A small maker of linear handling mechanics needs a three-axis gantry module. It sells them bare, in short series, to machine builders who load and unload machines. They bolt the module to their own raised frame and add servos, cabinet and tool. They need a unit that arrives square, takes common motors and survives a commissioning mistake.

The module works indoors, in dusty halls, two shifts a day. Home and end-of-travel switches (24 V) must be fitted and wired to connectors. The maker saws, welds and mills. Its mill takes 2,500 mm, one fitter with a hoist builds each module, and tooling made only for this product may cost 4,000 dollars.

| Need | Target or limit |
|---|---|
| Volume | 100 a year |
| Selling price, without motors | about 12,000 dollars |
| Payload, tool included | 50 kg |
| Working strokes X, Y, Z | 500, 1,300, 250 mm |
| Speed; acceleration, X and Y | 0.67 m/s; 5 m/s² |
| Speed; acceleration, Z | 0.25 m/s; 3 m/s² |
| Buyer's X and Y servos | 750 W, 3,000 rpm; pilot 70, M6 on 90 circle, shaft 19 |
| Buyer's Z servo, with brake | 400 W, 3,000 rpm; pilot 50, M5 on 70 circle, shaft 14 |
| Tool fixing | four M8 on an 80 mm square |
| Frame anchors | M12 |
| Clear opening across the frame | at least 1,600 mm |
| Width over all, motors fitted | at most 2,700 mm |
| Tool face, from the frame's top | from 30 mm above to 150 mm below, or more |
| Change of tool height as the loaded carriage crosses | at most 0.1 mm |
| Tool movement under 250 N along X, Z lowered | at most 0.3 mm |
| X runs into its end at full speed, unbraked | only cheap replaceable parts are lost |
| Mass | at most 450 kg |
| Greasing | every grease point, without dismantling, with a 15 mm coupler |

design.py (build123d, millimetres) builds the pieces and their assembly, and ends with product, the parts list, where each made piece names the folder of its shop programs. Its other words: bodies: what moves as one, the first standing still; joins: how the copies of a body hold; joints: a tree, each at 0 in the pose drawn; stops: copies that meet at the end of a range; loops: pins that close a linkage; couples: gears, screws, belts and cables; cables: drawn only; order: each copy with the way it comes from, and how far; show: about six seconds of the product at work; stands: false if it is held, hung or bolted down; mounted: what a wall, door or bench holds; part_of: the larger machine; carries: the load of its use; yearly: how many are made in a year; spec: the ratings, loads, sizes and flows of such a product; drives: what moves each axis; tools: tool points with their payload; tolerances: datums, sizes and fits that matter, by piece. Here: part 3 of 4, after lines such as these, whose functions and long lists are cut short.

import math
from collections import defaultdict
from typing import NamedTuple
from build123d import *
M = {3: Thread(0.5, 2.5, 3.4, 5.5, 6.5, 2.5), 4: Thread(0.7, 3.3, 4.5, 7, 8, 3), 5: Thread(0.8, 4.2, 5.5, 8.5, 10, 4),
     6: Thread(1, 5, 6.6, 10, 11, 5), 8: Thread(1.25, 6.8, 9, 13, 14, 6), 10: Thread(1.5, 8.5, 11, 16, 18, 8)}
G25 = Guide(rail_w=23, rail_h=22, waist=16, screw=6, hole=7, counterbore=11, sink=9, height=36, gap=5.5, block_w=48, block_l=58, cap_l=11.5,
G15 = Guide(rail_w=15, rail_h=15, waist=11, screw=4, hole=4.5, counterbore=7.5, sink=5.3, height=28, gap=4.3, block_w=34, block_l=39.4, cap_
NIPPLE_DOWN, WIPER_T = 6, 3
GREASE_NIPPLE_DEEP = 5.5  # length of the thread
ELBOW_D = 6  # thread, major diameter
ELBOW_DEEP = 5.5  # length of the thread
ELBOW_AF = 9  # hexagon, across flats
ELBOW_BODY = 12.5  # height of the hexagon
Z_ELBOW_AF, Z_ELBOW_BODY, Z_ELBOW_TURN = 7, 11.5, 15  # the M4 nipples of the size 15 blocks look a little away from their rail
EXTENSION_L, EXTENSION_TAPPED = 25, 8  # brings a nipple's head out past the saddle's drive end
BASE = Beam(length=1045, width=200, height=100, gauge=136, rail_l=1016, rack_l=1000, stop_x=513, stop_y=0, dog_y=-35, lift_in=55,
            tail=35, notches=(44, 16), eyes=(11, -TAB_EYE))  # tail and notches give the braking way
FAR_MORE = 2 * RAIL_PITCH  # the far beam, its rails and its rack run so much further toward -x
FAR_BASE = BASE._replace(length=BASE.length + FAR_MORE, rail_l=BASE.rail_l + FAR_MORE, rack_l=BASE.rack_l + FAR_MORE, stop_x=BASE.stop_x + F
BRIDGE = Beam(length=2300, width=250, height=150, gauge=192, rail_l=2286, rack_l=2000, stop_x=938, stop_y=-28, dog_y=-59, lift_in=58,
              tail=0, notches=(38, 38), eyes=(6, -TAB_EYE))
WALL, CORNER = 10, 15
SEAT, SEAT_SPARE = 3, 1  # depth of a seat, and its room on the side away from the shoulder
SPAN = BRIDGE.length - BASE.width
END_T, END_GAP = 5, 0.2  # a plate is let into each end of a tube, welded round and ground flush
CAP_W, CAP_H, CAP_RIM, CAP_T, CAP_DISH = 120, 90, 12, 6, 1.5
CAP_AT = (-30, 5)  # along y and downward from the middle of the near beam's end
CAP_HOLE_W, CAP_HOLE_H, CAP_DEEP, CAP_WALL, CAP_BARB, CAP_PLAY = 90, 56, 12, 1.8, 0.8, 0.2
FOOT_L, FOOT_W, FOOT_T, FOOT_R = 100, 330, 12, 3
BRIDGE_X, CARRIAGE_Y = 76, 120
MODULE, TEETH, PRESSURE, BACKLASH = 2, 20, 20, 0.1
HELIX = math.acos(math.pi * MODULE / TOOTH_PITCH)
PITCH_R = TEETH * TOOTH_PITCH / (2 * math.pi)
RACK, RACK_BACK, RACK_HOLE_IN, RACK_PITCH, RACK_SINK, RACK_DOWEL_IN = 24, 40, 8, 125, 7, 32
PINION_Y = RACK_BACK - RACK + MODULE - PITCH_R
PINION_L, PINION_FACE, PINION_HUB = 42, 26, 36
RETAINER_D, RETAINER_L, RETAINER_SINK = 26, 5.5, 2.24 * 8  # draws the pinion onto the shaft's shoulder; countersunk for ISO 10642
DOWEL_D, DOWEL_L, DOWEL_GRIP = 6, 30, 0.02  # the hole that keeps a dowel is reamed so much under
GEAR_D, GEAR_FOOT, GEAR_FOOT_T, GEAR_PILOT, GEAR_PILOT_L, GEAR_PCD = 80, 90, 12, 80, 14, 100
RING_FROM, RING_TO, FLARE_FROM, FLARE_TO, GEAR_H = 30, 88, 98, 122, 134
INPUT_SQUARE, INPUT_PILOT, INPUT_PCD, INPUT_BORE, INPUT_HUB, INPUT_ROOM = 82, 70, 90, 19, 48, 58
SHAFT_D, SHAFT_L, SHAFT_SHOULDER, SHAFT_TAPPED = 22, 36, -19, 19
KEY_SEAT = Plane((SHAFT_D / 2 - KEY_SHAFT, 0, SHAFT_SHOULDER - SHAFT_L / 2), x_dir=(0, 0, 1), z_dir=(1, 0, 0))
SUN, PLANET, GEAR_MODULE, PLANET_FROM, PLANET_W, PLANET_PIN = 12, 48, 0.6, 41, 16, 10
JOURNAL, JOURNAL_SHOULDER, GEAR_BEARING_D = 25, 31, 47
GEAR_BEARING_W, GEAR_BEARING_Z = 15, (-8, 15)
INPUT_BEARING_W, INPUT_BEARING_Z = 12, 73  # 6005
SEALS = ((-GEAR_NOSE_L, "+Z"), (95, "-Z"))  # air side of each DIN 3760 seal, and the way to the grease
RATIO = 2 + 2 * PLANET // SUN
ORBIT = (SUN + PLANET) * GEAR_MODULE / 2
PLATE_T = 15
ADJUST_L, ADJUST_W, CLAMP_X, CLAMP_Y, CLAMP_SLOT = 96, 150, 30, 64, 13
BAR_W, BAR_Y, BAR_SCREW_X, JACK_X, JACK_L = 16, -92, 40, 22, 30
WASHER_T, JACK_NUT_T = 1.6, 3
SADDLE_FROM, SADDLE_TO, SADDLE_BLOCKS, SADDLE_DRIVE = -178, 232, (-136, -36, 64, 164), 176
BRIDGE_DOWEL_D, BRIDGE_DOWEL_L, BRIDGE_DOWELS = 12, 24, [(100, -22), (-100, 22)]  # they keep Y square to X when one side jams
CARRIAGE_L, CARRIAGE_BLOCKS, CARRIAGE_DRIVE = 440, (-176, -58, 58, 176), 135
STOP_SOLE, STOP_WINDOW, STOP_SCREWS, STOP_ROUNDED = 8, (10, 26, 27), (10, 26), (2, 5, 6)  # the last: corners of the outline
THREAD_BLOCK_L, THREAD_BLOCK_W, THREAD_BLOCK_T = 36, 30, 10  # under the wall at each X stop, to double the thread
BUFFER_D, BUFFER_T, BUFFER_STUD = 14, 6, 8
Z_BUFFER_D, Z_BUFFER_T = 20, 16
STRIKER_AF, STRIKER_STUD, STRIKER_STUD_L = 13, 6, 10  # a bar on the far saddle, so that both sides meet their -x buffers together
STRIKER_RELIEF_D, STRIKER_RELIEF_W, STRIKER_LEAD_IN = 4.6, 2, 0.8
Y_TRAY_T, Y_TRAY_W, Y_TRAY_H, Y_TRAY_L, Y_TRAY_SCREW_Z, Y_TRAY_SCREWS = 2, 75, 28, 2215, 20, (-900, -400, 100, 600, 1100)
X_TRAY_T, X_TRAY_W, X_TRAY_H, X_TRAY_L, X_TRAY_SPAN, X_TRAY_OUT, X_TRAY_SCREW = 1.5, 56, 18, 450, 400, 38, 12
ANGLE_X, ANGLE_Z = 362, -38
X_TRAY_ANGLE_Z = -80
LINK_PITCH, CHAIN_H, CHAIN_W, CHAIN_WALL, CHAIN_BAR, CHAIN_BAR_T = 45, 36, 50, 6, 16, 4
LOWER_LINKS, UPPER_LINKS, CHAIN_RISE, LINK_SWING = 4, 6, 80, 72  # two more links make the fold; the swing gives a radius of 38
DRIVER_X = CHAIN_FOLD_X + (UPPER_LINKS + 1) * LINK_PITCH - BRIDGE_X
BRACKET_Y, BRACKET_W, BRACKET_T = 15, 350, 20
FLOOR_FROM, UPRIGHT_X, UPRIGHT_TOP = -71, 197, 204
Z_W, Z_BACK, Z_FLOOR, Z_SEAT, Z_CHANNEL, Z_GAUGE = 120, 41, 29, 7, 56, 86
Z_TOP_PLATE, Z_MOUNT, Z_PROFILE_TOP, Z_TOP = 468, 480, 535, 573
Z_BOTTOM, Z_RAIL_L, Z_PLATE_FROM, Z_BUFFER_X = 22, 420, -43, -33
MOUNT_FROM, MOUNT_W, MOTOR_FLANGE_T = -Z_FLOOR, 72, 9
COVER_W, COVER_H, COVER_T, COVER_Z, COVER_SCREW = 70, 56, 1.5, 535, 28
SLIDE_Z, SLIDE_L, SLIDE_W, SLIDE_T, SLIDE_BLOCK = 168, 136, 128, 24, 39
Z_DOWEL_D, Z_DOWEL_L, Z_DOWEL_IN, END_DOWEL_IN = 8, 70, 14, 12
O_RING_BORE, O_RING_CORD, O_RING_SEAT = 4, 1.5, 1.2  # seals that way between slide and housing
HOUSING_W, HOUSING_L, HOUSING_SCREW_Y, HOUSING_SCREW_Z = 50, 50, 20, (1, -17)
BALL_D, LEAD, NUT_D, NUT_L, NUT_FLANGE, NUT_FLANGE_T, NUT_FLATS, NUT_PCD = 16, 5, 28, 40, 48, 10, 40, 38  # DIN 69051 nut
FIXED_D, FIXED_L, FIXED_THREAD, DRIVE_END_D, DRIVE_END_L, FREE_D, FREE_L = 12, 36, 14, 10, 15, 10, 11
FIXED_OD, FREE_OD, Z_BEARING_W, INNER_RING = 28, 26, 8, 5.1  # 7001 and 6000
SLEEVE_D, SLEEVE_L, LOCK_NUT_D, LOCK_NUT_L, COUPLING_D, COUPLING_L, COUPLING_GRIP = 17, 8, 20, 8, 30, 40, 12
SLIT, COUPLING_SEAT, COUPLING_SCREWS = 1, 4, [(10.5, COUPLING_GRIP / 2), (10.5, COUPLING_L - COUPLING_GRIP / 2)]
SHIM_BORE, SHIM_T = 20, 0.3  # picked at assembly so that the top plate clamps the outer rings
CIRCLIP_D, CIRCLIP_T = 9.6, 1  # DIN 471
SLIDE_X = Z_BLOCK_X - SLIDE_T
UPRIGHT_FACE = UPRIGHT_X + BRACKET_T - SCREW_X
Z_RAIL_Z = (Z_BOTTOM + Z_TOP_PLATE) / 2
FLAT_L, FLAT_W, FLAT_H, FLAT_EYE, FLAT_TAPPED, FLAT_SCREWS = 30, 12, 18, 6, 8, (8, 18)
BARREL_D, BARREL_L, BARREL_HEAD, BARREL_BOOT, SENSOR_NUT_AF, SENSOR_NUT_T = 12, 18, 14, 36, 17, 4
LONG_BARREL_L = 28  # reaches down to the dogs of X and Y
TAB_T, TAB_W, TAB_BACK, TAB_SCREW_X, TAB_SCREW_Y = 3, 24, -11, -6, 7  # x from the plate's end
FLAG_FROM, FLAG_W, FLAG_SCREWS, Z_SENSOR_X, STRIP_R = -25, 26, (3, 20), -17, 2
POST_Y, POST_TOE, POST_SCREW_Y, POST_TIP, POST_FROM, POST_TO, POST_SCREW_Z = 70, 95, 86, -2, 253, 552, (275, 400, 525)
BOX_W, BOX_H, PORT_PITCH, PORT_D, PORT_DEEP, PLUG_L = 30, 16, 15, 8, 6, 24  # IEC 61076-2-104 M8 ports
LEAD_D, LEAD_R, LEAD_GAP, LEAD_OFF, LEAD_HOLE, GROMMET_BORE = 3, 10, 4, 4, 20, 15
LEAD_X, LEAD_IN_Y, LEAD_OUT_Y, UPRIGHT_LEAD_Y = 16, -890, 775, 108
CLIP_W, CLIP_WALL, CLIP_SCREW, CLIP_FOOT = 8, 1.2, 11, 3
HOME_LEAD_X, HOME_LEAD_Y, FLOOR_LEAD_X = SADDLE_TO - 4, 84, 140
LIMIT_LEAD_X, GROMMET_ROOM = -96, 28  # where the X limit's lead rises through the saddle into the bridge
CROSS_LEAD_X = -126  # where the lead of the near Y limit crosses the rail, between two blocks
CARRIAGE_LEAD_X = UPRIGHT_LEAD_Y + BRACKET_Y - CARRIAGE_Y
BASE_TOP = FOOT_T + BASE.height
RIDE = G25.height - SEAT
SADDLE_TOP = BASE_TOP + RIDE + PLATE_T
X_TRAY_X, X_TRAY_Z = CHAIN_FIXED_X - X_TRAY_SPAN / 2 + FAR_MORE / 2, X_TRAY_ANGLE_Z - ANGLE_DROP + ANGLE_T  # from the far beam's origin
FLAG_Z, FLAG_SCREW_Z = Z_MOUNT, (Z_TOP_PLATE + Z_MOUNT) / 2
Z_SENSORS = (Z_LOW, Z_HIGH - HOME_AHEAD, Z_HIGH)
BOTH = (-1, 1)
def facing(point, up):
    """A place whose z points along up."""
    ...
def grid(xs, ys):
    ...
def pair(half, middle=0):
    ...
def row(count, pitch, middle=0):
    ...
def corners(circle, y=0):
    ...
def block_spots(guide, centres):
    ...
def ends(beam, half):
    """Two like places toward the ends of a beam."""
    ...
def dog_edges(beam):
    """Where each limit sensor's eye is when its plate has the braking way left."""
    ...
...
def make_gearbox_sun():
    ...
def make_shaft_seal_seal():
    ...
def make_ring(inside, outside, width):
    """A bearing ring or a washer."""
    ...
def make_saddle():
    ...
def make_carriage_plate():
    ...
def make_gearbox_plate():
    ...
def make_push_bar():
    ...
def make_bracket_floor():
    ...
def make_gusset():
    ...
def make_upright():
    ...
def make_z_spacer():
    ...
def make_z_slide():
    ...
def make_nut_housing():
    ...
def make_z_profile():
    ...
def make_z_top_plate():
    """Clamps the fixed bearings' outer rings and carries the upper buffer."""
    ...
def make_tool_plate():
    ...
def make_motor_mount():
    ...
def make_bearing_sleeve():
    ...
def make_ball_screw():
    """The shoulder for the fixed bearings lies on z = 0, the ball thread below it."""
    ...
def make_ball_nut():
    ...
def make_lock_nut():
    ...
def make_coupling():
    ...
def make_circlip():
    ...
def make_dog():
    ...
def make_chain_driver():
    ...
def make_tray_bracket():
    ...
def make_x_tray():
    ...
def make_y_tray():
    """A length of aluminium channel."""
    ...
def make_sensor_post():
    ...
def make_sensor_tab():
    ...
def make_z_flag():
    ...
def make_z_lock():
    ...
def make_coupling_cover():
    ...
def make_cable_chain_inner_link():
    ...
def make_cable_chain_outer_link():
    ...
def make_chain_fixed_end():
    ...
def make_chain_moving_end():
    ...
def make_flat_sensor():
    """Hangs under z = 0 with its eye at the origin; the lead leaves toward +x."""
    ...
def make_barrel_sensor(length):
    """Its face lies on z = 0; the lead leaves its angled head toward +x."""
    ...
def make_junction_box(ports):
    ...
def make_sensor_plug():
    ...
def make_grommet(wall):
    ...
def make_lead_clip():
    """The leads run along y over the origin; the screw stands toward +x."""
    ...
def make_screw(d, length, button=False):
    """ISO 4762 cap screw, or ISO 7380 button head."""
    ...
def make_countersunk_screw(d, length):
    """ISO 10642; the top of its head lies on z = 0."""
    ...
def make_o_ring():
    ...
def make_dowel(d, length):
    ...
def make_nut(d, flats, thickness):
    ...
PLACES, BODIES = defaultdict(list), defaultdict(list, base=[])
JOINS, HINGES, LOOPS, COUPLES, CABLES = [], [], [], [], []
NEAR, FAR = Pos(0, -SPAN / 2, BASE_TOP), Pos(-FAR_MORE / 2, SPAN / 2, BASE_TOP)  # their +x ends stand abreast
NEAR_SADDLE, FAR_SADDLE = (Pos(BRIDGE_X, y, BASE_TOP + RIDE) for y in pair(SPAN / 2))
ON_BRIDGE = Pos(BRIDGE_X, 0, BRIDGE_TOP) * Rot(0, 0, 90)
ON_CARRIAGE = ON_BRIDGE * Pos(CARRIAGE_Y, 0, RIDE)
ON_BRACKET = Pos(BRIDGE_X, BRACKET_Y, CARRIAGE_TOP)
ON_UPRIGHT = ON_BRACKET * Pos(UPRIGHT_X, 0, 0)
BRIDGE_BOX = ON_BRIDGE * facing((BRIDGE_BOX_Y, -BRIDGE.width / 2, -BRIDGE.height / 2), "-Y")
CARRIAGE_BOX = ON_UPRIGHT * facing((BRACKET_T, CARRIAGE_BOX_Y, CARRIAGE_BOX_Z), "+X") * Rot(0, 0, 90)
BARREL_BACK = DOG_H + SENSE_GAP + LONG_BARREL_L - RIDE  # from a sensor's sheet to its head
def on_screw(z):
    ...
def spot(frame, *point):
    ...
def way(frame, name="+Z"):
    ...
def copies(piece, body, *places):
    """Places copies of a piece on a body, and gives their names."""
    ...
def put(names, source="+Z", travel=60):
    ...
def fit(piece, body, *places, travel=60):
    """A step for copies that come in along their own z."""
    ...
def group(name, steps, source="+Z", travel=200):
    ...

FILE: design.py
def last(piece):
    return f"{piece}-{len(PLACES[piece])}"


def joined(step, piece, how):
    JOINS.extend([name, last(piece), how] for name in step["put"])
    return step


def end_face(beam, frame, k, inset=0):
    return frame * facing((ends(beam, beam.length / 2 - inset)[k], 0, -beam.height / 2), ("-X", "+X")[k])


def end_plates(beam, frame, body, plates, to):
    return [joined(fit(plate, body, end_face(beam, frame, k, END_T)), to, "weld") for k, plate in enumerate(plates)]


def guide_block(axis, g, body, place, end, side, fittings, source, travel, turn=0):
    """A block gets its grease fittings at that end, an angled one facing that side, and is then slid onto its rail."""
    port = place * facing((end * (g.block_l / 2 + g.cap_l), 0, g.height - NIPPLE_DOWN), "+X" if end > 0 else "-X") * Rot(0, 0, 90 - side * (90 - end * turn))
    steps = [put(copies(f"{axis} block", body, place) + copies(f"{axis} block caps", body, place))]
    steps += [fit(piece, body, port * Pos(0, 0, k * EXTENSION_L), travel=15) for k, piece in enumerate(fittings)]
    return group(last(f"{axis} block").lower(), steps, source, travel)


def guideway(axis, beam, holes, frame, body, tube_name, rider, blocks):
    """Rails, rack, blocks, stops and dogs of one beam."""
    steps = [fit(f"{axis} rail", body, *[frame * Pos(0, y, -SEAT) for y in pair(beam.gauge / 2)]),
             fit("Screw M6x20", body, *holes["rails"].seats(frame, G25.rail_h - G25.sink)),
             fit(f"{axis} rack", body, frame * Pos(0, RACK_BACK, -SEAT)),
             fit("Screw M6x25", body, *holes["rack"].seats(frame, RACK - RACK_SINK)),
             joined(fit("Dowel 6x30", body, *holes["rack dowels"].seats(frame, SEAT - WALL)), tube_name, "press")]  # rack and tube are reamed together at this step
    straight, angled = ["Grease nipple"], ["Angled nipple"]  # the inner blocks are greased from the side, through the gaps
    extended = ["Nipple extension", *straight] if beam is not BRIDGE else straight
    for x, end, fittings in zip(blocks, (-1, -1, 1, 1), (straight, angled, angled, extended)):
        for side in BOTH:
            steps += guide_block(axis, G25, rider, frame * Pos(x, side * beam.gauge / 2, -SEAT), end, side, fittings, way(frame, "+X"), beam.length / 2 + beam.tail - x + G25.block_l)
    for stop_x, dog_x, turn in zip(ends(beam, beam.stop_x), dog_edges(beam), (0, 180)):
        stop, dog = (frame * Pos(x, y, 0) * Rot(0, 0, turn) for x, y in ((stop_x, beam.stop_y), (dog_x, beam.dog_y)))
        steps += [fit("Stop", body, stop), fit("Locking screw M8x20" if beam is BRIDGE else "Locking screw M8x30", body, *STOP_HOLES["fixing"].seats(stop)),
                  fit("Buffer", body, *STOP_HOLES["buffer"].seats(stop), travel=20),
                  fit("Dog", body, dog), fit("Button screw M3x6", body, *DOG_HOLES["fixing"].seats(dog))]
    return steps


def base_beam(name, axis, tube_name, beam, holes, frame, first_plate):
    under_stops = [frame * Pos(x, 0, -WALL - THREAD_BLOCK_T) for x in ends(beam, beam.stop_x - sum(STOP_SCREWS) / 2)]
    welded = [fit(tube_name, "base", frame),
              *[joined(put(copies("Thread block", "base", place), source), tube_name, "weld") for place, source in zip(under_stops, ("-X", "+X"))],
              joined(put(copies("Foot", "base", *[frame * Pos(x, 0, -BASE_TOP) for x in ends(beam, (beam.length - FOOT_L) / 2)]), "-Z"), tube_name, "weld"),
              *end_plates(beam, frame, "base", (first_plate, "Base end plate"), tube_name)]
    return group(name, welded) + guideway(axis, beam, holes, frame, "base", tube_name, "bridge", [BRIDGE_X - frame.position.X + x for x in SADDLE_BLOCKS])


def tray_brackets(frame, side, xs, z):
    places = [frame * Pos(x, side * BASE.width / 2, z) * Rot(0, 0, 90 + 90 * side) for x in xs]
    return [put(copies("Tray bracket", "base", *places), [0, side, 0]),
            fit("Screw M6x12", "base", *[seat for place in places for seat in ANGLE_HOLES["beam"].seats(place)])]


def flat_sensor(frame, body, eye, holes):
    """Under the end of its plate, screwed from above."""
    return [put(copies("Flat sensor", body, frame * Pos(eye, holes.spots[0][1], 0)), "-Z"), fit("Screw M3x16", body, *holes.seats(frame))]


def lead_clips(frame, body, clips, holes):
    places = [frame * Pos(x, y, holes.level) * Rot(0, 0, angle) * facing((0, 0, 0), holes.up) for x, y, angle in clips]
    return [fit("Lead clip", body, *places), fit("Screw M3x8", body, *holes.seats(frame, CLIP_FOOT))]


def barrel_sensor(piece, length, seat, body):
    """Clamped in its sheet between two nuts."""
    clear = length - TAB_T
    steps = [fit(piece, body, seat * Pos(0, 0, BARREL_BACK - length)), put(copies("Sensor nut", body, seat), way(seat, "-Z"), clear)]
    return [*group(last(piece).lower(), steps, way(seat), clear),
            put(copies("Sensor nut", body, seat * Pos(0, 0, -TAB_T - SENSOR_NUT_T)), way(seat, "-Z"), clear)]


def sensor_tab(frame, body, end, y, eyes):
    tab = frame * Pos(end, y, -TAB_T)
    steps = [put(copies("Sensor tab", body, tab), "-Z"), fit("Button screw M4x8", body, *TAB_HOLES["fixing"].seats(tab))]
    for x in eyes:
        steps += barrel_sensor("Long barrel sensor", LONG_BARREL_L, tab * Pos(x, 0, TAB_T) * Rot(0, 0, -90), body)
    return steps

def saddle(name, frame):
    """Each has a home sensor; the near one carries the limit of the -x end, the far one that of the +x end."""
    body, near = "bridge", frame is NEAR_SADDLE
    steps = [fit("Saddle", body, frame), joined(fit("Dowel 12x24", body, *SADDLE_HOLES["bridge dowels"].seats(frame, -PLATE_T)), "Saddle", "press"),
             *sensor_tab(frame, body, SADDLE_TO, BASE.dog_y, TAB_EYES[1:] if near else TAB_EYES)]
    if near:
        steps += flat_sensor(frame, body, SADDLE_SENSOR, SADDLE_HOLES["sensor"]) + lead_clips(frame, body, HOME_CLIPS, SADDLE_HOLES["home lead clips"])
    else:
        steps.append(fit("Striker", body, *SADDLE_HOLES["striker"].seats(frame)))
    # These screws and the far beam's anchors stay slack until the bridge, tried on the dowels and squared, has drawn the saddles into line
    return [*group(name, steps), fit("Screw M6x16", body, *SADDLE_HOLES["blocks"].seats(frame))]


def hinge(name, on, place):
    HINGES.append({"name": name, "type": "hinge", "on": on, "moves": name, "at": spot(place, 0, 0, 0), "axis": [0, 0, 1]})
    return name


def rack_drive(name, axis, body, rack, beam_frame, x):
    """Gearbox and pinion on their slotted plate, x along the beam from the rack's middle."""
    plate = beam_frame * Pos(x, 0, RIDE + PLATE_T)
    gearbox, bar = plate * Pos(0, PINION_Y, PLATE_T), plate * Pos(0, BAR_Y, 0)
    pinion_z = SHAFT_SHOULDER - PINION_L
    above_middle = RIDE + 2 * PLATE_T + pinion_z + SEAT - RACK / 2
    shaft = gearbox * Rot(0, 0, math.degrees((x - above_middle * math.tan(HELIX)) / PITCH_R))
    output, sun = hinge(f"{name} pinion", body, gearbox * Pos(0, 0, RING_FROM / 2)), hinge(f"{name} input", body, gearbox * Pos(0, 0, INPUT_BEARING_Z))
    unit = [n for piece in ("Gearbox housing", "Gearbox ring", "Gearbox adapter") for n in copies(piece, body, gearbox)]
    bearings, input_bearing = [gearbox * Pos(0, 0, z) for z in GEAR_BEARING_Z], gearbox * Pos(0, 0, INPUT_BEARING_Z)
    unit += copies("Gearbox bearing outer ring", body, *bearings) + copies("Input bearing outer ring", body, input_bearing)
    unit += copies("Gearbox seal", body, *[gearbox * facing((0, 0, z), up) for z, up in SEALS])
    unit += copies("Gearbox carrier", output, shaft) + copies("Gearbox bearing inner ring", output, *bearings)
    unit += copies("Gearbox sun", sun, gearbox) + copies("Input bearing inner ring", sun, input_bearing)
    gearing = [{"follows": sun, "drive": output, "ratio": RATIO, "between": [last("Gearbox sun"), last("Gearbox carrier")], "unit": True}]
    for k in range(3):
        pin = shaft * Rot(0, 0, 120 * k) * Pos(ORBIT, 0, 0)
        planet = hinge(f"{name} planet {k + 1}", output, pin * Pos(0, 0, PLANET_FROM + PLANET_W / 2))
        unit += copies("Gearbox planet", planet, pin)
        gearing.append({"follows": planet, "drive": output, "ratio": -2 - SUN / PLANET, "between": [last("Gearbox planet"), last("Gearbox carrier")], "unit": True})
    steps = [put(unit), put(copies("Gearbox plate", body, plate), "-Z"), fit("Screw M6x20", body, *ADJUST_HOLES["gearbox"].seats(plate)),
             put(copies("Key", output, shaft * KEY_SEAT.location), way(shaft, "+X"), 10), put(copies("Pinion", output, shaft * Pos(0, 0, pinion_z)), "-Z"),
             fit("Pinion retainer", output, shaft * facing((0, 0, pinion_z + RETAINER_L), "-Z")),
             fit("Countersunk screw M8x20", output, shaft * facing((0, 0, pinion_z), "-Z"))]
    COUPLES.extend([{"follows": output, "drive": axis, "ratio": math.degrees(1 / PITCH_R), "between": [last("Pinion"), rack]}, *gearing])
    clamps = [plate * Pos(*at, PLATE_T) for at in grid(pair(CLAMP_X), pair(CLAMP_Y))]
    jacks = BAR_HOLES["jack screws"]
    out_of_mesh = [2.25 * MODULE * v for v in way(beam_frame, "-Y")]
    return [{"group": f"{name} drive", "steps": steps}, {"put": [f"@{name} drive"], "path": [out_of_mesh, [0, 0, 200]]},
            fit("Washer M8", body, *clamps), fit("Screw M8x30", body, *[c * Pos(0, 0, WASHER_T) for c in clamps]),
            fit("Push bar", body, bar), fit("Screw M6x20", body, *BAR_HOLES["fixing"].seats(bar)),
            fit("Thin nut M6", body, *jacks.seats(bar)), fit("Screw M6x30", body, *jacks.seats(bar, JACK_L + ADJUST_W / 2 + BAR_Y - BAR_W / 2))]


def z_module():
    """The profile and screw move; blocks, slide and nut stay with the carriage."""
    ram, screw, fixed = "ram", hinge("Z screw", "ram", on_screw(Z_MOUNT)), "carriage"
    bottom, mount, top, slide = (on_screw(z) for z in (Z_BOTTOM, Z_MOUNT, Z_TOP_PLATE, SLIDE_Z))
    coupling = mount * Pos(0, 0, FIXED_L + DRIVE_END_L - COUPLING_GRIP)
    COUPLES.append({"follows": screw, "drive": "Z", "ratio": 360 / LEAD, "between": ["Ball screw-1", "Ball nut-1"], "unit": True})

    def bearing(kind, z, source):
        return put(copies(f"{kind} bearing inner ring", screw, on_screw(z)) + copies(f"{kind} bearing outer ring", ram, on_screw(z)), source)

    def on_rail(y, z):
        return on_screw(z) * Pos(Z_SEAT, y, 0) * Rot(0, -90, 0)

    spindle = [put(copies("Ball screw", screw, mount) + copies("Ball nut", fixed, slide * Pos(0, 0, HOUSING_L / 2))),
               put(copies("Nut housing", fixed, slide), "-Z", 200), fit("Screw M5x20", fixed, *HOUSING_HOLES["nut"].seats(slide, NUT_FLANGE_T)),
               fit("Z top plate", ram, top, travel=80), bearing("Fixed", Z_MOUNT, "+Z"), bearing("Fixed", Z_MOUNT + Z_BEARING_W, "+Z"),
               fit("Bearing shim", ram, mount * Pos(0, 0, 2 * Z_BEARING_W)),
               fit("Bearing sleeve", screw, mount * Pos(0, 0, 2 * Z_BEARING_W)), fit("Lock nut", screw, mount * Pos(0, 0, 2 * Z_BEARING_W + SLEEVE_L)),
               fit("Motor mount", ram, mount), fit("Screw M5x16", ram, *TOP_PLATE_HOLES["motor mount"].seats(top)),
               fit("Z buffer", ram, *TOP_PLATE_HOLES["buffer"].seats(top)),
               *group("Z coupling", [joined(fit("Coupling", screw, coupling), "Ball screw", "clamp"),
                                     fit("Screw M4x12", screw, *[coupling * facing((-COUPLING_SEAT, y, z), "-X") for y, z in COUPLING_SCREWS])]),
               bearing("Floating", Z_BOTTOM - Z_BEARING_W, "-Z"), joined(put(copies("Circlip", screw, bottom * Pos(0, 0, -Z_BEARING_W - CIRCLIP_T)), "-Z"), "Ball screw", "snap")]
    lock = on_screw(SLIDE_Z) * facing((SLIDE_X + SLIDE_T / 2, SLIDE_W / 2, 0), "+Y")
    cover, flag = on_screw(COVER_Z) * facing((MOUNT_FROM, 0, 0), "-X"), on_screw(FLAG_Z) * facing((0, Z_W / 2, 0), "+Y")
    steps = [fit("Z profile", ram, bottom),
             joined(fit("Dowel 6x30", ram, *PROFILE_HOLES["mount dowels"].seats(bottom, -DOWEL_L)), "Z profile", "press"),
             joined(fit("Dowel 6x30", ram, *PROFILE_HOLES["end dowels"].seats(bottom, -END_DOWEL_IN)), "Z profile", "press"),
             fit("Z rail", ram, *[on_rail(y, Z_RAIL_Z) for y in pair(Z_GAUGE / 2)]),
             fit("Screw M4x16", ram, *PROFILE_HOLES["rails"].seats(bottom, G15.rail_h - G15.sink))]
    for side, end in reversed(grid(BOTH, BOTH)):
        steps += guide_block("Z", G15, fixed, on_rail(side * Z_GAUGE / 2, SLIDE_Z + end * SLIDE_BLOCK), end, side, ["Z nipple"], "-Z", 260, Z_ELBOW_TURN)
    return [*steps, *group("Z spindle", spindle, "-X"), fit("Screw M5x16", ram, *PROFILE_HOLES["motor mount"].seats(bottom)),
            put(copies("Tool plate", ram, bottom), "-Z"), fit("Screw M8x30", ram, *TOOL_HOLES["profile"].seats(bottom)),
            fit("Z buffer", ram, *TOOL_HOLES["buffer"].seats(bottom), travel=20), fit("O-ring", fixed, *HOUSING_HOLES["grease way"].seats(slide, -O_RING_SEAT / 2)),
            put(copies("Z slide", fixed, slide), "-X"), fit("Screw M4x20", fixed, *SLIDE_HOLES["blocks"].seats(slide)),
            fit("Screw M5x25", fixed, *SLIDE_HOLES["nut housing"].seats(slide)),  # tightened last, once the housing has found the screw's line
            fit("Grease nipple", fixed, *SLIDE_HOLES["nipple"].seats(slide), travel=15),
            fit("Z lock", fixed, lock), fit("Screw M6x12", fixed, *LOCK_HOLES["fixing"].seats(lock)),
            fit("Coupling cover", ram, cover), fit("Button screw M3x6", ram, *COVER_HOLES["fixing"].seats(cover)),
            fit("Z flag", ram, flag), fit("Button screw M4x10", ram, *FLAG_HOLES["fixing"].seats(flag))]


def junction_box(piece, body, place, ports, screws):
    return [fit(piece, body, place), fit("Screw M4x25", body, *screws),
            fit("Sensor plug", body, *[place * Pos(x, 0, BOX_H) for x in row(ports, PORT_PITCH)], travel=20)]


def bracket():
    body, post, spacers = "carriage", on_screw(POST_Z), [on_screw(SLIDE_Z) * Pos(0, y, 0) for y in pair(Z_GAUGE / 2)]
    steps = [fit("Bracket floor", body, ON_BRACKET), fit("Gusset", body, *[ON_BRACKET * Pos(0, y, 0) for y in GUSSET_Y]),
             fit("Screw M6x25", body, *FLOOR_HOLES["gussets"].seats(ON_BRACKET)), put(copies("Upright", body, ON_UPRIGHT), "+X"),
             fit("Screw M8x25", body, *UPRIGHT_HOLES["floor"].seats(ON_UPRIGHT)), fit("Screw M6x25", body, *UPRIGHT_HOLES["gussets"].seats(ON_UPRIGHT)),
             joined(fit("Long grommet", body, *UPRIGHT_HOLES["leads"].seats(ON_UPRIGHT), travel=40), "Upright", "snap"),
             *lead_clips(ON_BRACKET, body, FLOOR_CLIPS, FLOOR_HOLES["lead clips"]),
             joined(fit("Dowel 8x70", body, *UPRIGHT_HOLES["dowels"].seats(ON_UPRIGHT, -Z_DOWEL_IN)), "Upright", "press"), put(copies("Z spacer", body, *spacers), "+X", 80),
             fit("Screw M8x45", body, *[seat for spacer in spacers for seat in SPACER_HOLES["upright"].seats(spacer)]),
             put(copies("Sensor post", body, post), "+X"), fit("Button screw M4x10", body, *POST_HOLES["fixing"].seats(post))]
    for seat in POST_HOLES["sensors"].seats(post):
        steps += barrel_sensor("Barrel sensor", BARREL_L, seat, body)
    steps += [*junction_box("Carriage junction box", body, CARRIAGE_BOX, 6, UPRIGHT_HOLES["junction box"].seats(ON_UPRIGHT, BOX_H)),
              *group("Z module", z_module(), "+X"), fit("Screw M8x70", body, *UPRIGHT_HOLES["slide"].seats(ON_UPRIGHT), travel=90)]
    return [joined(fit("Dowel 6x30", body, *CARRIAGE_HOLES["dowels"].seats(ON_CARRIAGE, 1 - PLATE_T)), "Carriage plate", "press"),
            *group("bracket", steps, travel=400), fit("Screw M8x25", body, *FLOOR_HOLES["carriage"].seats(ON_BRACKET))]


def bridge():
    body = "bridge"
    steps = group("bridge beam", [fit("Bridge tube", body, ON_BRIDGE), *end_plates(BRIDGE, ON_BRIDGE, body, ["Bridge end plate"] * 2, "Bridge tube"),
                                  joined(fit("Short grommet", body, *BRIDGE_HOLES["limit lead"].seats(ON_BRIDGE), travel=30), "Bridge tube", "snap")])
    for x, y, z in BRIDGE_HOLES["saddles"].points:  # these go in through the open ends and take an angled key
        steps.append({"put": copies("Screw M10x20", body, ON_BRIDGE * Pos(x, y, z + WALL - SEAT)), "path": [[0, 0, 50], [0, math.copysign(200, x), 0]]})
    steps += [joined(fit("Grommet", body, *BRIDGE_HOLES[hole].seats(ON_BRIDGE), travel=30), "Bridge tube", "snap") for hole in ("leads in", "leads out")]
    steps += guideway("Y", BRIDGE, BRIDGE_HOLES, ON_BRIDGE, body, "Bridge tube", "carriage", [CARRIAGE_Y + x for x in CARRIAGE_BLOCKS])
    plate = [fit("Carriage plate", "carriage", ON_CARRIAGE), *flat_sensor(ON_CARRIAGE, "carriage", CARRIAGE_SENSOR, CARRIAGE_HOLES["sensor"]),
             *sensor_tab(ON_CARRIAGE, "carriage", CARRIAGE_L / 2, BRIDGE.dog_y, TAB_EYES)]
    return [*steps, *junction_box("Bridge junction box", body, BRIDGE_BOX, 4, BRIDGE_HOLES["junction box"].seats(ON_BRIDGE, BOX_H)),
            *group("carriage plate", plate), fit("Screw M6x16", "carriage", *CARRIAGE_HOLES["blocks"].seats(ON_CARRIAGE))]


def chain_turns(pitches=0):
    """The angle at each pin, from the fixed end on, with the bridge so many link pitches along X. The fold has two and three links by turns."""
    if pitches % 2:
        first = math.degrees(math.asin((CHAIN_RISE - LINK_PITCH) / (2 * LINK_PITCH)))
        fold = [first, 90 - first, 90 - first, first]
    else:
        first = math.degrees(math.asin(CHAIN_RISE / (2 * LINK_PITCH)))
        fold = [first, 180 - 2 * first, first]
    return [0] * (LOWER_LINKS + -pitches // 2) + fold + [0] * (UPPER_LINKS + pitches // 2)


def cable_chain(tray):
    """Link is pinned to link from the end bracket in the tray to the one under the far saddle's driver."""
    driver, (*turns, _) = FAR_SADDLE * Pos(DRIVER_X, BASE.width / 2, 0), chain_turns()
    place, on = tray * Pos(X_TRAY_SPAN / 2, 0, X_TRAY_T + CHAIN_H / 2) * Rot(0, 0, 180), "base"
    members = copies("Chain fixed end", on, place)
    for k, turn in enumerate(turns, 1):
        place, link = place * Pos(LINK_PITCH, 0, 0) * Rot(0, -turn, 0), f"link {k}"
        HINGES.append({"name": link, "type": "hinge", "on": on, "moves": link, "at": spot(place, 0, 0, 0), "axis": [0, 1, 0], "range": [-turn, LINK_SWING - turn], "limp": True})
        members += copies("Cable chain inner link" if k % 2 else "Cable chain outer link", link, place)
        on = link
    place = place * Pos(LINK_PITCH, 0, 0)
    LOOPS.append({"between": [on, "bridge"], "at": spot(place, 0, 0, 0), "axis": [0, 1, 0]})
    steps = [put(members + copies("Chain moving end", "bridge", place)), fit("Chain driver", "bridge", driver),
             fit("Button screw M4x8", "bridge", *DRIVER_HOLES["chain"].seats(driver, CHAIN_BAR_T))]
    return [*group("cable chain", steps), fit("Screw M3x8", "bridge", *DRIVER_HOLES["saddle"].seats(driver)),
            fit("Button screw M4x10", "base", *X_TRAY_HOLES["fixing"].seats(tray, CHAIN_BAR_T)[2:], travel=140)]  # between two cross bars of the upper run


def trays():
    y_tray = Pos(BRIDGE_X - (BRIDGE.width + Y_TRAY_W) / 2, Y_TRAY_Y, SADDLE_TOP) * Rot(0, 0, 90)
    x_tray = FAR * Pos(X_TRAY_X, BASE.width / 2 + X_TRAY_OUT, X_TRAY_Z)
    return [fit("Y tray", "bridge", y_tray), fit("Button screw M4x10", "bridge", *Y_TRAY_HOLES["fixing"].seats(y_tray), travel=20),  # these take an angled key
            *tray_brackets(NEAR, -1, pair(ANGLE_X), ANGLE_Z), *tray_brackets(FAR, 1, pair(X_TRAY_SPAN / 2, X_TRAY_X), X_TRAY_ANGLE_Z),
            put(copies("X tray", "base", x_tray), "+Y", 100), fit("Button screw M4x8", "base", *X_TRAY_HOLES["fixing"].seats(x_tray)[:2]), *cable_chain(x_tray)]


ORDER = [*base_beam("near beam", "X", "Base tube", BASE, BASE_HOLES, NEAR, "Cap end plate"),
         joined(fit("End cap", "base", end_face(BASE, NEAR, 0) * Pos(*CAP_AT)), "Cap end plate", "snap"),
         *base_beam("far beam", "Far X", "Far base tube", FAR_BASE, FAR_BASE_HOLES, FAR, "Base end plate"),
         *saddle("near saddle", NEAR_SADDLE), *saddle("far saddle", FAR_SADDLE), *bridge(),
         *rack_drive("X1", "X", "bridge", "X rack-1", NEAR, BRIDGE_X + SADDLE_DRIVE),
         *rack_drive("X2", "X", "bridge", "Far X rack-1", FAR, BRIDGE_X + FAR_MORE / 2 + SADDLE_DRIVE),
         *rack_drive("Y", "Y", "carriage", "Y rack-1", ON_BRIDGE, CARRIAGE_Y + CARRIAGE_DRIVE), *bracket(), *trays()]


# ---------------------------------------------------------------- sensor leads


def lead(body, points, box, port):
    """From a sensor round these corners into the plug on that port of a junction box."""
    line = [Vector(*p) for p in (*points, spot(box, port, 0, BOX_H + PLUG_L + 2 * LEAD_R), spot(box, port, 0, BOX_H + PLUG_L))]
    ways = [(b - a).normalized() for a, b in zip(line, line[1:])]
    through = [(line[0], ways[0])]
    for corner, before, after in zip(line[1:], ways, ways[1:]):
        back = LEAD_R * max(math.tan(math.radians(before.get_angle(after)) / 2), 1)
        through += [(corner - before * back, before), (corner + after * back, after)]
    CABLES.append({"d": LEAD_D, "finish": "black rubber", "through": [[body, list(p), list(w)] for p, w in [*through, (line[-1], ways[-1])]]})


def wiring():
    tail, under, over_plugs = FLAT_L - FLAT_EYE, -LEAD_OFF, BOX_H + PLUG_L + 2 * LEAD_R
    ports, (limit_x, home_x) = row(4, PORT_PITCH), (SADDLE_TO + x for x in TAB_EYES)
    home_y, home_z = BASE.dog_y - BARREL_BOOT, BARREL_BACK + BARREL_HEAD / 2
    turn, inlet, side = 1.2 * LEAD_R, LEAD_IN_Y + SPAN / 2, BRIDGE.width / 2
    floor, middle = PLATE_T - SEAT + WALL + turn, PLATE_T - SEAT + BRIDGE.height / 2
    round_drive = [(HOME_LEAD_X, HOME_LEAD_Y), (side + turn, HOME_LEAD_Y), (side + turn, BASE.width / 2 + turn)]
    limit = [(SADDLE_SENSOR + tail, BASE.dog_y, under), (LIMIT_LEAD_X, BASE.dog_y, under)]
    home = [(home_x, home_y, home_z), (home_x, home_y - turn, home_z), (HOME_LEAD_X, home_y - turn, home_z),
            *[(*p, PLATE_T - under) for p in round_drive], (side + turn, inlet, under), (LEAD_X, inlet, under)]
    for start, outlet, port in zip((limit, home), row(2, -LEAD_GAP, LEAD_OUT_Y + SPAN / 2), ports[1::-1]):
        x, y, _ = start[-1]
        inside = [(x, y, floor), (x, outlet, floor), (side / 2, outlet, middle), (side + over_plugs, outlet, middle)]
        lead("bridge", [spot(NEAR_SADDLE, *p) for p in start + inside], BRIDGE_BOX, port)
    for x, port in zip((home_x, limit_x), ports[2:]):
        lead("bridge", [spot(FAR_SADDLE, x, y, home_z) for y in (home_y, -BASE.width / 2)], BRIDGE_BOX, port)

    ports, clipped = row(6, PORT_PITCH), PLATE_T + under
    starts = [[(CARRIAGE_SENSOR + tail, BRIDGE.dog_y, under), (CROSS_LEAD_X, BRIDGE.dog_y, under), (CROSS_LEAD_X, -FLOOR_LEAD_X, under), (CROSS_LEAD_X + 2 * turn, -FLOOR_LEAD_X, clipped)]]
    starts += [[(CARRIAGE_L / 2 + x, BRIDGE.dog_y - BARREL_BOOT, home_z), (CARRIAGE_L / 2 + x, -y, clipped)] for x, y in zip(TAB_EYES, row(2, LEAD_GAP, FLOOR_LEAD_X))]
    for start, lane, port in zip(starts, row(3, LEAD_GAP, CARRIAGE_LEAD_X), ports[1:]):
        run = [(lane, start[-1][1], clipped), (lane, 2 * turn - UPRIGHT_X, under), (lane, -UPRIGHT_X - BRACKET_T - over_plugs, under)]
        lead("carriage", [spot(ON_CARRIAGE, *p) for p in start + run], CARRIAGE_BOX, port)
    for z, port in zip(Z_SENSORS, (ports[0], *ports[4:])):
        boot = Z_SENSOR_X + BARREL_BOOT
        lead("carriage", [*(spot(on_screw(z), x, POST_Y + TAB_T + home_z, 0) for x in (boot, boot + turn)), spot(CARRIAGE_BOX, port, 0, boot + turn - UPRIGHT_FACE)], CARRIAGE_BOX, port)


wiring()


def traverse(start, end, seconds):
    """A straight move between two places (X in link pitches, Y), a pitch at a time. The chain's runs stay straight, and the two pins in the middle of its fold follow."""
    (x0, y0), (x1, y1), moves = start, end, []
    count, step = abs(x1 - x0), 1 if x1 > x0 else -1
    for k in range(1, count + 1):
        x = x0 + k * step
        folding = [pin for pin, turn in enumerate(chain_turns(x if x % 2 else x - step)) if turn][1:3]
        links = {f"link {pin + 1}": turn - drawn for pin, (turn, drawn) in enumerate(zip(chain_turns(x), chain_turns()[:-1])) if pin not in folding}
        moves.append({"move": {"X": x * LINK_PITCH, "Y": round(y0 + (y1 - y0) * k / count), **links}, "seconds": round(seconds / count, 2), "steady": True})
    return moves


def dip(depth, seconds):
    return [{"move": {"Z": z}, "seconds": seconds / 2} for z in (-depth, 0)]


def each(piece, shape):
    return [place * shape for place in PLACES[piece]]


if __name__ == "__main__":
    assembly = Compound(children=[
        *each("Base tube", make_base_tube()),  # Base tube
        *each("Far base tube", make_far_base_tube()),  # Far base tube
        *each("Base end plate", make_base_end_plate()),  # Base end plate
        *each("Cap end plate", make_cap_end_plate()),  # Cap end plate
        *each("Foot", make_foot()),  # Foot
        *each("Bridge tube", make_bridge_tube()),  # Bridge tube
        *each("Bridge end plate", make_bridge_end_plate()),  # Bridge end plate
        *each("Saddle", make_saddle()),  # Saddle
        *each("Carriage plate", make_carriage_plate()),  # Carriage plate
        *each("Gearbox plate", make_gearbox_plate()),  # Gearbox plate
        *each("Push bar", make_push_bar()),  # Push bar
        *each("Stop", make_stop()),  # Stop
        *each("Thread block", make_thread_block()),  # Thread block
        *each("Striker", make_striker()),  # Striker
        *each("Dog", make_dog()),  # Dog
        *each("Tray bracket", make_tray_bracket()),  # Tray bracket
        *each("X tray", make_x_tray()),  # X tray
        *each("Y tray", make_y_tray()),  # Y tray
        *each("Bracket floor", make_bracket_floor()),  # Bracket floor
        *each("Gusset", make_gusset()),  # Gusset
        *each("Upright", make_upright()),  # Upright
        *each("Z spacer", make_z_spacer()),  # Z spacer
        *each("Z slide", make_z_slide()),  # Z slide
        *each("Nut housing", make_nut_housing()),  # Nut housing
        *each("Z profile", make_z_profile()),  # Z profile
        *each("Z top plate", make_z_top_plate()),  # Z top plate
        *each("Tool plate", make_tool_plate()),  # Tool plate
        *each("Motor mount", make_motor_mount()),  # Motor mount
        *each("Bearing sleeve", make_bearing_sleeve()),  # Bearing sleeve
        *each("Coupling cover", make_coupling_cover()),  # Coupling cover
        *each("Sensor post", make_sensor_post()),  # Sensor post
        *each("Sensor tab", make_sensor_tab()),  # Sensor tab
        *each("Z flag", make_z_flag()),  # Z flag
        *each("Z lock", make_z_lock()),  # Z lock
        *each("Pinion retainer", make_pinion_retainer()),  # Pinion retainer
        *each("Chain driver", make_chain_driver()),  # Chain driver
        *each("X rail", make_rail(G25, BASE.rail_l)),  # X rail
        *each("X block", make_block(G25)),  # X block
        *each("X block caps", make_block_caps(G25)),  # X block caps
        *each("Far X rail", make_rail(G25, FAR_BASE.rail_l)),  # Far X rail
        *each("Far X block", make_block(G25)),  # Far X block
        *each("Far X block caps", make_block_caps(G25)),  # Far X block caps
        *each("Y rail", make_rail(G25, BRIDGE.rail_l)),  # Y rail
        *each("Y block", make_block(G25)),  # Y block

        *each("Y block caps", make_block_caps(G25)),  # Y block caps
        *each("Z rail", make_rail(G15, Z_RAIL_L)),  # Z rail
        *each("Z block", make_block(G15)),  # Z block
        *each("Z block caps", make_block_caps(G15)),  # Z block caps
        *each("X rack", make_rack(BASE.rack_l)),  # X rack
        *each("Far X rack", make_rack(FAR_BASE.rack_l)),  # Far X rack
        *each("Y rack", make_rack(BRIDGE.rack_l)),  # Y rack
        *each("Pinion", make_pinion()),  # Pinion
        *each("Gearbox housing", make_gearbox_housing()),  # Gearbox housing
        *each("Gearbox ring", make_gearbox_ring()),  # Gearbox ring
        *each("Gearbox adapter", make_gearbox_adapter()),  # Gearbox adapter
        *each("Gearbox carrier", make_gearbox_carrier()),  # Gearbox carrier
        *each("Gearbox planet", make_gearbox_planet()),  # Gearbox planet
        *each("Gearbox sun", make_gearbox_sun()),  # Gearbox sun
        *each("Gearbox bearing inner ring", make_ring(JOURNAL, JOURNAL_SHOULDER, GEAR_BEARING_W)),  # Gearbox bearing inner ring
        *each("Gearbox bearing outer ring", make_ring(JOURNAL_SHOULDER + 0.2, GEAR_BEARING_D, GEAR_BEARING_W)),  # Gearbox bearing outer ring
        *each("Input bearing inner ring", make_ring(JOURNAL, JOURNAL_SHOULDER, INPUT_BEARING_W)),  # Input bearing inner ring
        *each("Input bearing outer ring", make_ring(JOURNAL_SHOULDER + 0.2, GEAR_BEARING_D, INPUT_BEARING_W)),  # Input bearing outer ring
        *each("Gearbox seal", make_shaft_seal_seal()),  # Gearbox seal
        *each("Key", make_parallel_key_key()),  # Key
        *each("Ball screw", make_ball_screw()),  # Ball screw
        *each("Ball nut", make_ball_nut()),  # Ball nut
        *each("Fixed bearing inner ring", make_ring(FIXED_D, FIXED_D + INNER_RING, Z_BEARING_W)),  # Fixed bearing inner ring
        *each("Fixed bearing outer ring", make_ring(FIXED_D + INNER_RING + 0.2, FIXED_OD, Z_BEARING_W)),  # Fixed bearing outer ring
        *each("Floating bearing inner ring", make_ring(FREE_D, FREE_D + INNER_RING, Z_BEARING_W)),  # Floating bearing inner ring
        *each("Floating bearing outer ring", make_ring(FREE_D + INNER_RING + 0.2, FREE_OD, Z_BEARING_W)),  # Floating bearing outer ring
        *each("Lock nut", make_lock_nut()),  # Lock nut
        *each("Circlip", make_circlip()),  # Circlip
        *each("Coupling", make_coupling()),  # Coupling
        *each("Buffer", make_buffer(BUFFER_D, BUFFER_T)),  # Buffer
        *each("Z buffer", make_buffer(Z_BUFFER_D, Z_BUFFER_T)),  # Z buffer
        *each("End cap", make_end_cap()),  # End cap
        *each("Grease nipple", make_grease_nipple_nipple()),  # Grease nipple
        *each("Angled nipple", make_elbow_nipple(ELBOW_D, ELBOW_AF, ELBOW_BODY)),  # Angled nipple
        *each("Z nipple", make_elbow_nipple(G15.screw, Z_ELBOW_AF, Z_ELBOW_BODY)),  # Z nipple
        *each("Nipple extension", make_nipple_extension()),  # Nipple extension
        *each("O-ring", make_o_ring()),  # O-ring
        *each("Cable chain inner link", make_cable_chain_inner_link()),  # Cable chain inner link
        *each("Cable chain outer link", make_cable_chain_outer_link()),  # Cable chain outer link
        *each("Chain fixed end", make_chain_fixed_end()),  # Chain fixed end
        *each("Chain moving end", make_chain_moving_end()),  # Chain moving end
        *each("Flat sensor", make_flat_sensor()),  # Flat sensor
        *each("Barrel sensor", make_barrel_sensor(BARREL_L)),  # Barrel sensor
        *each("Long barrel sensor", make_barrel_sensor(LONG_BARREL_L)),  # Long barrel sensor
        *each("Sensor nut", make_nut(BARREL_D, SENSOR_NUT_AF, SENSOR_NUT_T)),  # Sensor nut
        *each("Sensor plug", make_sensor_plug()),  # Sensor plug
        *each("Bridge junction box", make_junction_box(4)),  # Bridge junction box
        *each("Carriage junction box", make_junction_box(6)),  # Carriage junction box
        *each("Grommet", make_grommet(WALL)),  # Grommet
        *each("Long grommet", make_grommet(BRACKET_T)),  # Long grommet
        *each("Short grommet", make_grommet(WALL - SEAT)),  # Short grommet
        *each("Lead clip", make_lead_clip()),  # Lead clip
        *each("Bearing shim", make_ring(SHIM_BORE, FIXED_OD - 0.2, SHIM_T)),  # Bearing shim
        *each("Dowel 6x30", make_dowel(DOWEL_D, DOWEL_L)),  # Dowel 6x30
        *each("Dowel 8x70", make_dowel(Z_DOWEL_D, Z_DOWEL_L)),  # Dowel 8x70
        *each("Dowel 12x24", make_dowel(BRIDGE_DOWEL_D, BRIDGE_DOWEL_L)),  # Dowel 12x24
        *each("Washer M8", make_ring(8.4, 16, WASHER_T)),  # Washer M8
        *each("Thin nut M6", make_nut(6, 10, JACK_NUT_T)),  # Thin nut M6
        *each("Screw M3x8", make_screw(3, 8)),  # Screw M3x8
        *each("Screw M3x16", make_screw(3, 16)),  # Screw M3x16
        *each("Screw M4x12", make_screw(4, 12)),  # Screw M4x12
        *each("Screw M4x16", make_screw(4, 16)),  # Screw M4x16
        *each("Screw M4x20", make_screw(4, 20)),  # Screw M4x20
        *each("Screw M4x25", make_screw(4, 25)),  # Screw M4x25
        *each("Screw M5x16", make_screw(5, 16)),  # Screw M5x16
        *each("Screw M5x20", make_screw(5, 20)),  # Screw M5x20
        *each("Screw M5x25", make_screw(5, 25)),  # Screw M5x25
        *each("Screw M6x12", make_screw(6, 12)),  # Screw M6x12
        *each("Screw M6x16", make_screw(6, 16)),  # Screw M6x16
        *each("Screw M6x20", make_screw(6, 20)),  # Screw M6x20
        *each("Screw M6x25", make_screw(6, 25)),  # Screw M6x25
        *each("Screw M6x30", make_screw(6, 30)),  # Screw M6x30
        *each("Locking screw M8x20", make_screw(8, 20)),  # Locking screw M8x20
        *each("Locking screw M8x30", make_screw(8, 30)),  # Locking screw M8x30
        *each("Countersunk screw M8x20", make_countersunk_screw(8, 20)),  # Countersunk screw M8x20
        *each("Screw M8x25", make_screw(8, 25)),  # Screw M8x25
        *each("Screw M8x30", make_screw(8, 30)),  # Screw M8x30
        *each("Screw M8x45", make_screw(8, 45)),  # Screw M8x45
        *each("Screw M8x70", make_screw(8, 70)),  # Screw M8x70
        *each("Screw M10x20", make_screw(10, 20)),  # Screw M10x20
        *each("Button screw M3x6", make_screw(3, 6, button=True)),  # Button screw M3x6
        *each("Button screw M4x8", make_screw(4, 8, button=True)),  # Button screw M4x8
        *each("Button screw M4x10", make_screw(4, 10, button=True)),  # Button screw M4x10
    ])


def made(folder, material, finish):
    return {"folder": folder, "material": material, "finish": finish}


def bought(name, material, finish, grams, *threads):
    return {"bought": name, "material": material, "finish": finish, "grams": grams} | ({"threads": list(threads)} if threads else {})


def thread(d, pitch, start, end, male=False):
    return {"male": male, "d": d, "pitch": pitch, "from": list(start), "to": list(end)}


def guide_set(axis, g, name, rail_grams, block_grams, cap_finish):
    end, port = g.block_l / 2 + g.cap_l, g.height - NIPPLE_DOWN
    holes = [thread(g.screw, M[g.screw].pitch, (*at, g.height), (*at, g.height - g.tapped)) for at in block_spots(g, [(0, 0)])]
    ports = [thread(g.screw, M[g.screw].pitch, (s * end, 0, port), (s * (end - GREASE_NIPPLE_DEEP - 2), 0, port)) for s in BOTH]
    return {f"{axis} rail": bought(name, "bearing steel", "ground steel", rail_grams),
            f"{axis} block": bought(name, "bearing steel", "ground steel", block_grams, *holes),
            f"{axis} block caps": bought(name, "acetal (POM)", cap_finish, 20, *ports)}


def box_unit(ports, grams):
    sockets = [thread(PORT_D, 1, (x, 0, BOX_H), (x, 0, BOX_H - PORT_DEEP - 2)) for x in row(ports, PORT_PITCH)]
    return bought(f"passive sensor junction box, {ports} x M8 sockets, M12 trunk connector, 24 V 2 A", "PBT-GF30", "black plastic", grams, *sockets)


STEEL, SHEET, GALVANISED, ALUMINIUM = "mild steel S235", "structural steel S355", "galvanised steel DX51D", "aluminium 6061-T6"
WHITE, GREY, SILVER = "#eef1f1 paint", "#5c5f69 paint", "anodised aluminium"
GEARBOX = f"planetary gearbox 80 mm, {RATIO}:1, 50 N m rated, 100 N m peak, taper roller output, input for an 80-frame servo"
BALL_SCREW = f"ball screw and nut {BALL_D} x {LEAD}, thread {Z_MOUNT - Z_BOTTOM} long, 13.5 kN, grease hole in the pilot"
FIXED_BEARING = "angular contact ball bearing 7001 2RS, 12 x 28 x 8, sealed and greased for life"
RACK_NAME = "helical rack module 2, 24 x 24 x {}, right hand, hardened 50 HRC"
CHAIN = f"cable drag chain 25 x 38, radius 38, {LOWER_LINKS + 2 + UPPER_LINKS} links of pitch {LINK_PITCH}, with both end brackets"
PAYLOAD = 50  # kg
CRASH = 21000  # N on each X stop: 300 kg at 0.67 m/s, unbraked, give each of two buffers 34 J over 3.2 mm
PICK, PLACE = (-9, -600), (4, 480)  # X in pitches of the chain, and Y

product = {
    "name": "Three-axis rack gantry module",
    "yearly": 100,
    "pieces": {
        "Base tube": made("base_tube", STEEL, WHITE),
        "Far base tube": made("far_base_tube", STEEL, WHITE),
        "Base end plate": made("base_end_plate", STEEL, WHITE),
        "Cap end plate": made("cap_end_plate", STEEL, WHITE),
        "Foot": made("foot", STEEL, WHITE),
        "Bridge tube": made("bridge_tube", STEEL, WHITE),
        "Bridge end plate": made("bridge_end_plate", STEEL, WHITE),
        "Saddle": made("saddle", STEEL, GREY),
        "Carriage plate": made("carriage_plate", STEEL, GREY),
        "Gearbox plate": made("gearbox_plate", STEEL, "blackened steel"),
        "Push bar": made("push_bar", STEEL, GREY),
        "Stop": made("stop", "alloy steel 42CrMo4", "blackened steel"),
        "Thread block": made("thread_block", STEEL, WHITE),
        "Striker": made("striker", "steel C45", "blackened steel")
        | {"threads": [thread(STRIKER_STUD, M[STRIKER_STUD].pitch, (0, 0, -STRIKER_RELIEF_W), (0, 0, -STRIKER_STUD_L), male=True)]},
        "Dog": made("dog", SHEET, "zinc steel"),
        "Tray bracket": made("tray_bracket", SHEET, WHITE),
        "X tray": made("x_tray", GALVANISED, "zinc steel"),
        "Y tray": made("y_tray", "aluminium 6063-T6", SILVER),
        "Bracket floor": made("bracket_floor", ALUMINIUM, GREY),
        "Gusset": made("gusset", ALUMINIUM, GREY),
        "Upright": made("upright", ALUMINIUM, GREY),
        "Z spacer": made("z_spacer", ALUMINIUM, SILVER),
        "Z slide": made("z_slide", ALUMINIUM, SILVER),
        "Nut housing": made("nut_housing", ALUMINIUM, SILVER),
        "Z profile": made("z_profile", "aluminium 6063-T6", SILVER),
        "Z top plate": made("z_top_plate", ALUMINIUM, SILVER),
        "Tool plate": made("tool_plate", ALUMINIUM, SILVER),
        "Motor mount": made("motor_mount", ALUMINIUM, SILVER),
        "Bearing sleeve": made("bearing_sleeve", "steel C45", "blackened steel"),
        "Coupling cover": made("coupling_cover", "steel DC01", GREY),
        "Sensor post": made("sensor_post", SHEET, GREY),
        "Sensor tab": made("sensor_tab", SHEET, "blackened steel"),
        "Z flag": made("z_flag", SHEET, "zinc steel"),
        "Z lock": made("z_lock", SHEET, "zinc steel"),
        "Pinion retainer": made("pinion_retainer", "steel C45", "blackened steel"),
        "Chain driver": made("chain_driver", SHEET, GREY),
        **guide_set("X", G25, f"profile rail 25, {BASE.rail_l} long, with four low carriages, 26 kN", 3270, 380, "dark grey plastic"),
        **guide_set("Far X", G25, f"profile rail 25, {FAR_BASE.rail_l} long, with four low carriages, 26 kN", 3655, 380, "dark grey plastic"),
        **guide_set("Y", G25, f"profile rail 25, {BRIDGE.rail_l} long, with four low carriages, 26 kN", 7350, 380, "dark grey plastic"),
        **guide_set("Z", G15, f"profile rail 15, {Z_RAIL_L} long, with two carriages, 11.4 kN", 580, 160, "#8e2f35 plastic"),
        "X rack": bought(RACK_NAME.format(BASE.rack_l), "steel C45", "#6a717d steel", 4000),
        "Far X rack": bought(RACK_NAME.format(FAR_BASE.rack_l), "steel C45", "#6a717d steel", 4480),
        "Y rack": bought(RACK_NAME.format(BRIDGE.rack_l), "steel C45", "#6a717d steel", 8000),
        "Pinion": bought("helical pinion module 2, 20 teeth, left hand, bore 22, case-hardened and ground", "case-hardening steel 16MnCr5", "blackened steel", 280),
        "Gearbox housing": bought(GEARBOX, ALUMINIUM, "black paint", 450, *[thread(6, 1, (*at, 0), (*at, GEAR_FOOT_T)) for at in corners(GEAR_PCD)]),
        "Gearbox ring": bought(GEARBOX, "alloy steel 42CrMo4", "#857650 paint", 560),
        "Gearbox adapter": bought(GEARBOX, "aluminium A380", "black paint", 500, *[thread(6, 1, (*at, GEAR_H), (*at, GEAR_H - 12)) for at in corners(INPUT_PCD)]),
        "Gearbox carrier": bought(GEARBOX, "alloy steel 42CrMo4", "bright steel", 570, thread(8, 1.25, (0, 0, SHAFT_SHOULDER - SHAFT_L), (0, 0, SHAFT_SHOULDER - SHAFT_L + SHAFT_TAPPED))),
        "Gearbox planet": bought(GEARBOX, "case-hardening steel 16MnCr5", "bright steel", 70),
        "Gearbox sun": bought(GEARBOX, "case-hardening steel 16MnCr5", "bright steel", 420),
        "Gearbox bearing inner ring": bought(GEARBOX, "bearing steel", "bright steel", 30),
        "Gearbox bearing outer ring": bought(GEARBOX, "bearing steel", "bright steel", 80),
        "Input bearing inner ring": bought(GEARBOX, "bearing steel", "bright steel", 25),
        "Input bearing outer ring": bought(GEARBOX, "bearing steel", "bright steel", 55),
        "Gearbox seal": bought(GEARBOX, "rubber NBR", "black rubber", 11.8),
        "Key": bought("parallel key DIN6885 A 6 x 6 x 25, steel C45", "steel C45", "bright steel", 6.7),
        "Ball screw": bought(BALL_SCREW, "bearing steel", "bright steel", 710, thread(FIXED_D, 1, (0, 0, FIXED_L - FIXED_THREAD), (0, 0, FIXED_L), male=True)),
        "Ball nut": bought(BALL_SCREW, "bearing steel", "grey steel", 220),
        "Fixed bearing inner ring": bought(FIXED_BEARING, "bearing steel", "bright steel", 7),
        "Fixed bearing outer ring": bought(FIXED_BEARING, "bearing steel", "bright steel", 14),
        "Floating bearing inner ring": {"bought": "BEARING 6000"},
        "Floating bearing outer ring": {"bought": "BEARING 6000"},
        "Lock nut": bought("bearing lock nut M12x1, self-locking", "steel C45", "blackened steel", 12, thread(FIXED_D, 1, (0, 0, 0), (0, 0, LOCK_NUT_L))),
        "Circlip": bought("shaft circlip DIN 471 10 x 1, groove 9.6 x 1.1", "spring steel", "blackened spring steel", 0.4),
        "Coupling": bought("clamping jaw coupling 30 x 40, bores 10 and 14, 7 N m", ALUMINIUM, SILVER, 55,
                           *[thread(4, M[4].pitch, (SLIT / 2, y, z), (COUPLING_D / 3, y, z)) for y, z in COUPLING_SCREWS]),
        "Buffer": bought("polyurethane buffer 14 x 6 with M5 stud", "TPU", "#d8d4c8 plastic", 3, thread(5, 0.8, (0, 0, 0), (0, 0, -BUFFER_STUD), male=True)),  # its stud is steel
        "Z buffer": bought("polyurethane buffer 20 x 16 with M5 stud", "TPU", "#d8d4c8 plastic", 8, thread(5, 0.8, (0, 0, 0), (0, 0, -BUFFER_STUD), male=True)),
        "End cap": bought(f"oval plug {CAP_W} x {CAP_H}, for a hole {CAP_HOLE_W} x {CAP_HOLE_H}", "LDPE", "#c4282c plastic", 50),
        "Grease nipple": bought("grease nipple M6, DIN 71412 A, straight", "zinc steel", "zinc steel", 3.1, thread(6, 1, (0, 0, -GREASE_NIPPLE_DEEP), (0, 0, 0), male=True)),
        "Angled nipple": bought("grease nipple M6, DIN 71412 C, 90 degrees", "zinc steel", "zinc steel", 8.3, thread(6, 1, (0, 0, -ELBOW_DEEP), (0, 0, 0), male=True)),
        "Z nipple": bought("grease nipple M4, 90 degrees, DIN 71412 head", "zinc steel", "zinc steel", 5, thread(4, 0.7, (0, 0, -ELBOW_DEEP), (0, 0, 0), male=True)),
        "Nipple extension": bought(f"grease nipple extension M6, male and female, {EXTENSION_L} long", "zinc steel", "zinc steel", 12,
                                   thread(6, 1, (0, 0, -GREASE_NIPPLE_DEEP), (0, 0, 0), male=True), thread(6, 1, (0, 0, EXTENSION_L), (0, 0, EXTENSION_L - EXTENSION_TAPPED))),
        "O-ring": {"bought": f"ORING {O_RING_BORE}x{O_RING_CORD}", "material": "rubber NBR"},
        "Cable chain inner link": bought(CHAIN, "PA6-GF30", "black plastic", 33),
        "Cable chain outer link": bought(CHAIN, "PA6-GF30", "black plastic", 31),
        "Chain fixed end": bought(CHAIN, "PA6-GF30", "black plastic", 43),
        "Chain moving end": bought(CHAIN, "PA6-GF30", "black plastic", 43),
        "Flat sensor": bought(f"inductive proximity sensor, flat {FLAT_L} x {FLAT_H} x {FLAT_W}, metal case tapped M3, 24 V 10 mA, 4 mm, three-core lead", "zinc", "black paint", 25,
                              *[thread(3, M[3].pitch, (x, 0, 0), (x, 0, -FLAT_TAPPED)) for x in FLAT_SCREWS]),
        **{name: bought(f"inductive proximity sensor M12x1, thread {length} long, flush, angled head, 24 V 10 mA, 4 mm, three-core lead", "brass", "black plastic", grams,
                        thread(BARREL_D, 1, (0, 0, 0), (0, 0, length), male=True)) for name, length, grams in (("Barrel sensor", BARREL_L, 25), ("Long barrel sensor", LONG_BARREL_L, 30))},
        "Sensor nut": bought("hex lock nut M12x1, 17 across flats, 4 high", "brass", "nickel", 4.6, thread(BARREL_D, 1, (0, 0, 0), (0, 0, SENSOR_NUT_T))),
        "Sensor plug": bought("moulded cable plug M8 A, 3 pins, keyed, 60 V 3 A", "PA6", "black plastic", 6, thread(PORT_D, 1, (0, 0, 0), (0, 0, -PORT_DEEP), male=True)),
        "Bridge junction box": box_unit(4, 70),
        "Carriage junction box": box_unit(6, 90),
        "Grommet": bought("rubber grommet for a 20 mm hole, 20 x 15, 10 mm wall", "rubber EPDM", "black rubber", 4),
        "Long grommet": bought("rubber grommet for a 20 mm hole, 20 x 15, 20 mm wall", "rubber EPDM", "black rubber", 6),
        "Short grommet": bought("rubber grommet for a 20 mm hole, 20 x 15, 7 mm wall", "rubber EPDM", "black rubber", 3),
        "Lead clip": bought("screw-on clip for up to three 3 mm leads, M3", "PA6", "black plastic", 1),
        "Bearing shim": bought("shim ring DIN 988 20 x 28 x 0.3", "spring steel", "bright steel", 0.7),
        "Locking screw M8x20": bought("socket cap screw M8x20, 12.9, zinc flake, with DIN 267-27 locking coat", "alloy steel 42CrMo4", "zinc steel", 13,
                                      thread(8, M[8].pitch, (0, 0, 0), (0, 0, -20), male=True)),
        "Locking screw M8x30": bought("socket cap screw M8x30, 12.9, zinc flake, with DIN 267-27 locking coat", "alloy steel 42CrMo4", "zinc steel", 16,
                                      thread(8, M[8].pitch, (0, 0, 0), (0, 0, -30), male=True)),
        "Countersunk screw M8x20": bought("countersunk socket screw M8x20, 10.9, with DIN 267-27 locking coat", "alloy steel 42CrMo4", "blackened steel", 10,
                                          thread(8, M[8].pitch, (0, 0, -5), (0, 0, -20), male=True)),
        "Dowel 6x30": {"bought": "ISO2338 6x30"},
        "Dowel 8x70": {"bought": "ISO2338 8x70"},
        "Dowel 12x24": {"bought": "ISO2338 12x24"},
        "Washer M8": {"bought": "ISO7089 M8"},
        "Thin nut M6": {"bought": "ISO4035 M6", "finish": "blackened steel"},
        **{name: {"bought": "ISO4762 " + name.split()[-1], "finish": "zinc steel" if "M5" in name else "blackened steel"} for name in PLACES if name.startswith("Screw")},
        **{name: {"bought": "ISO7380 " + name.split()[-1], "finish": "zinc steel"} for name in PLACES if name.startswith("Button screw")},
    },
    "bodies": dict(BODIES),
    # The holes for lifting and holding are drilled first and vent each tube; feet, thread blocks and end plates are welded on, and the beam is stress-relieved at 600 C before its other cuts
    "joins": JOINS,
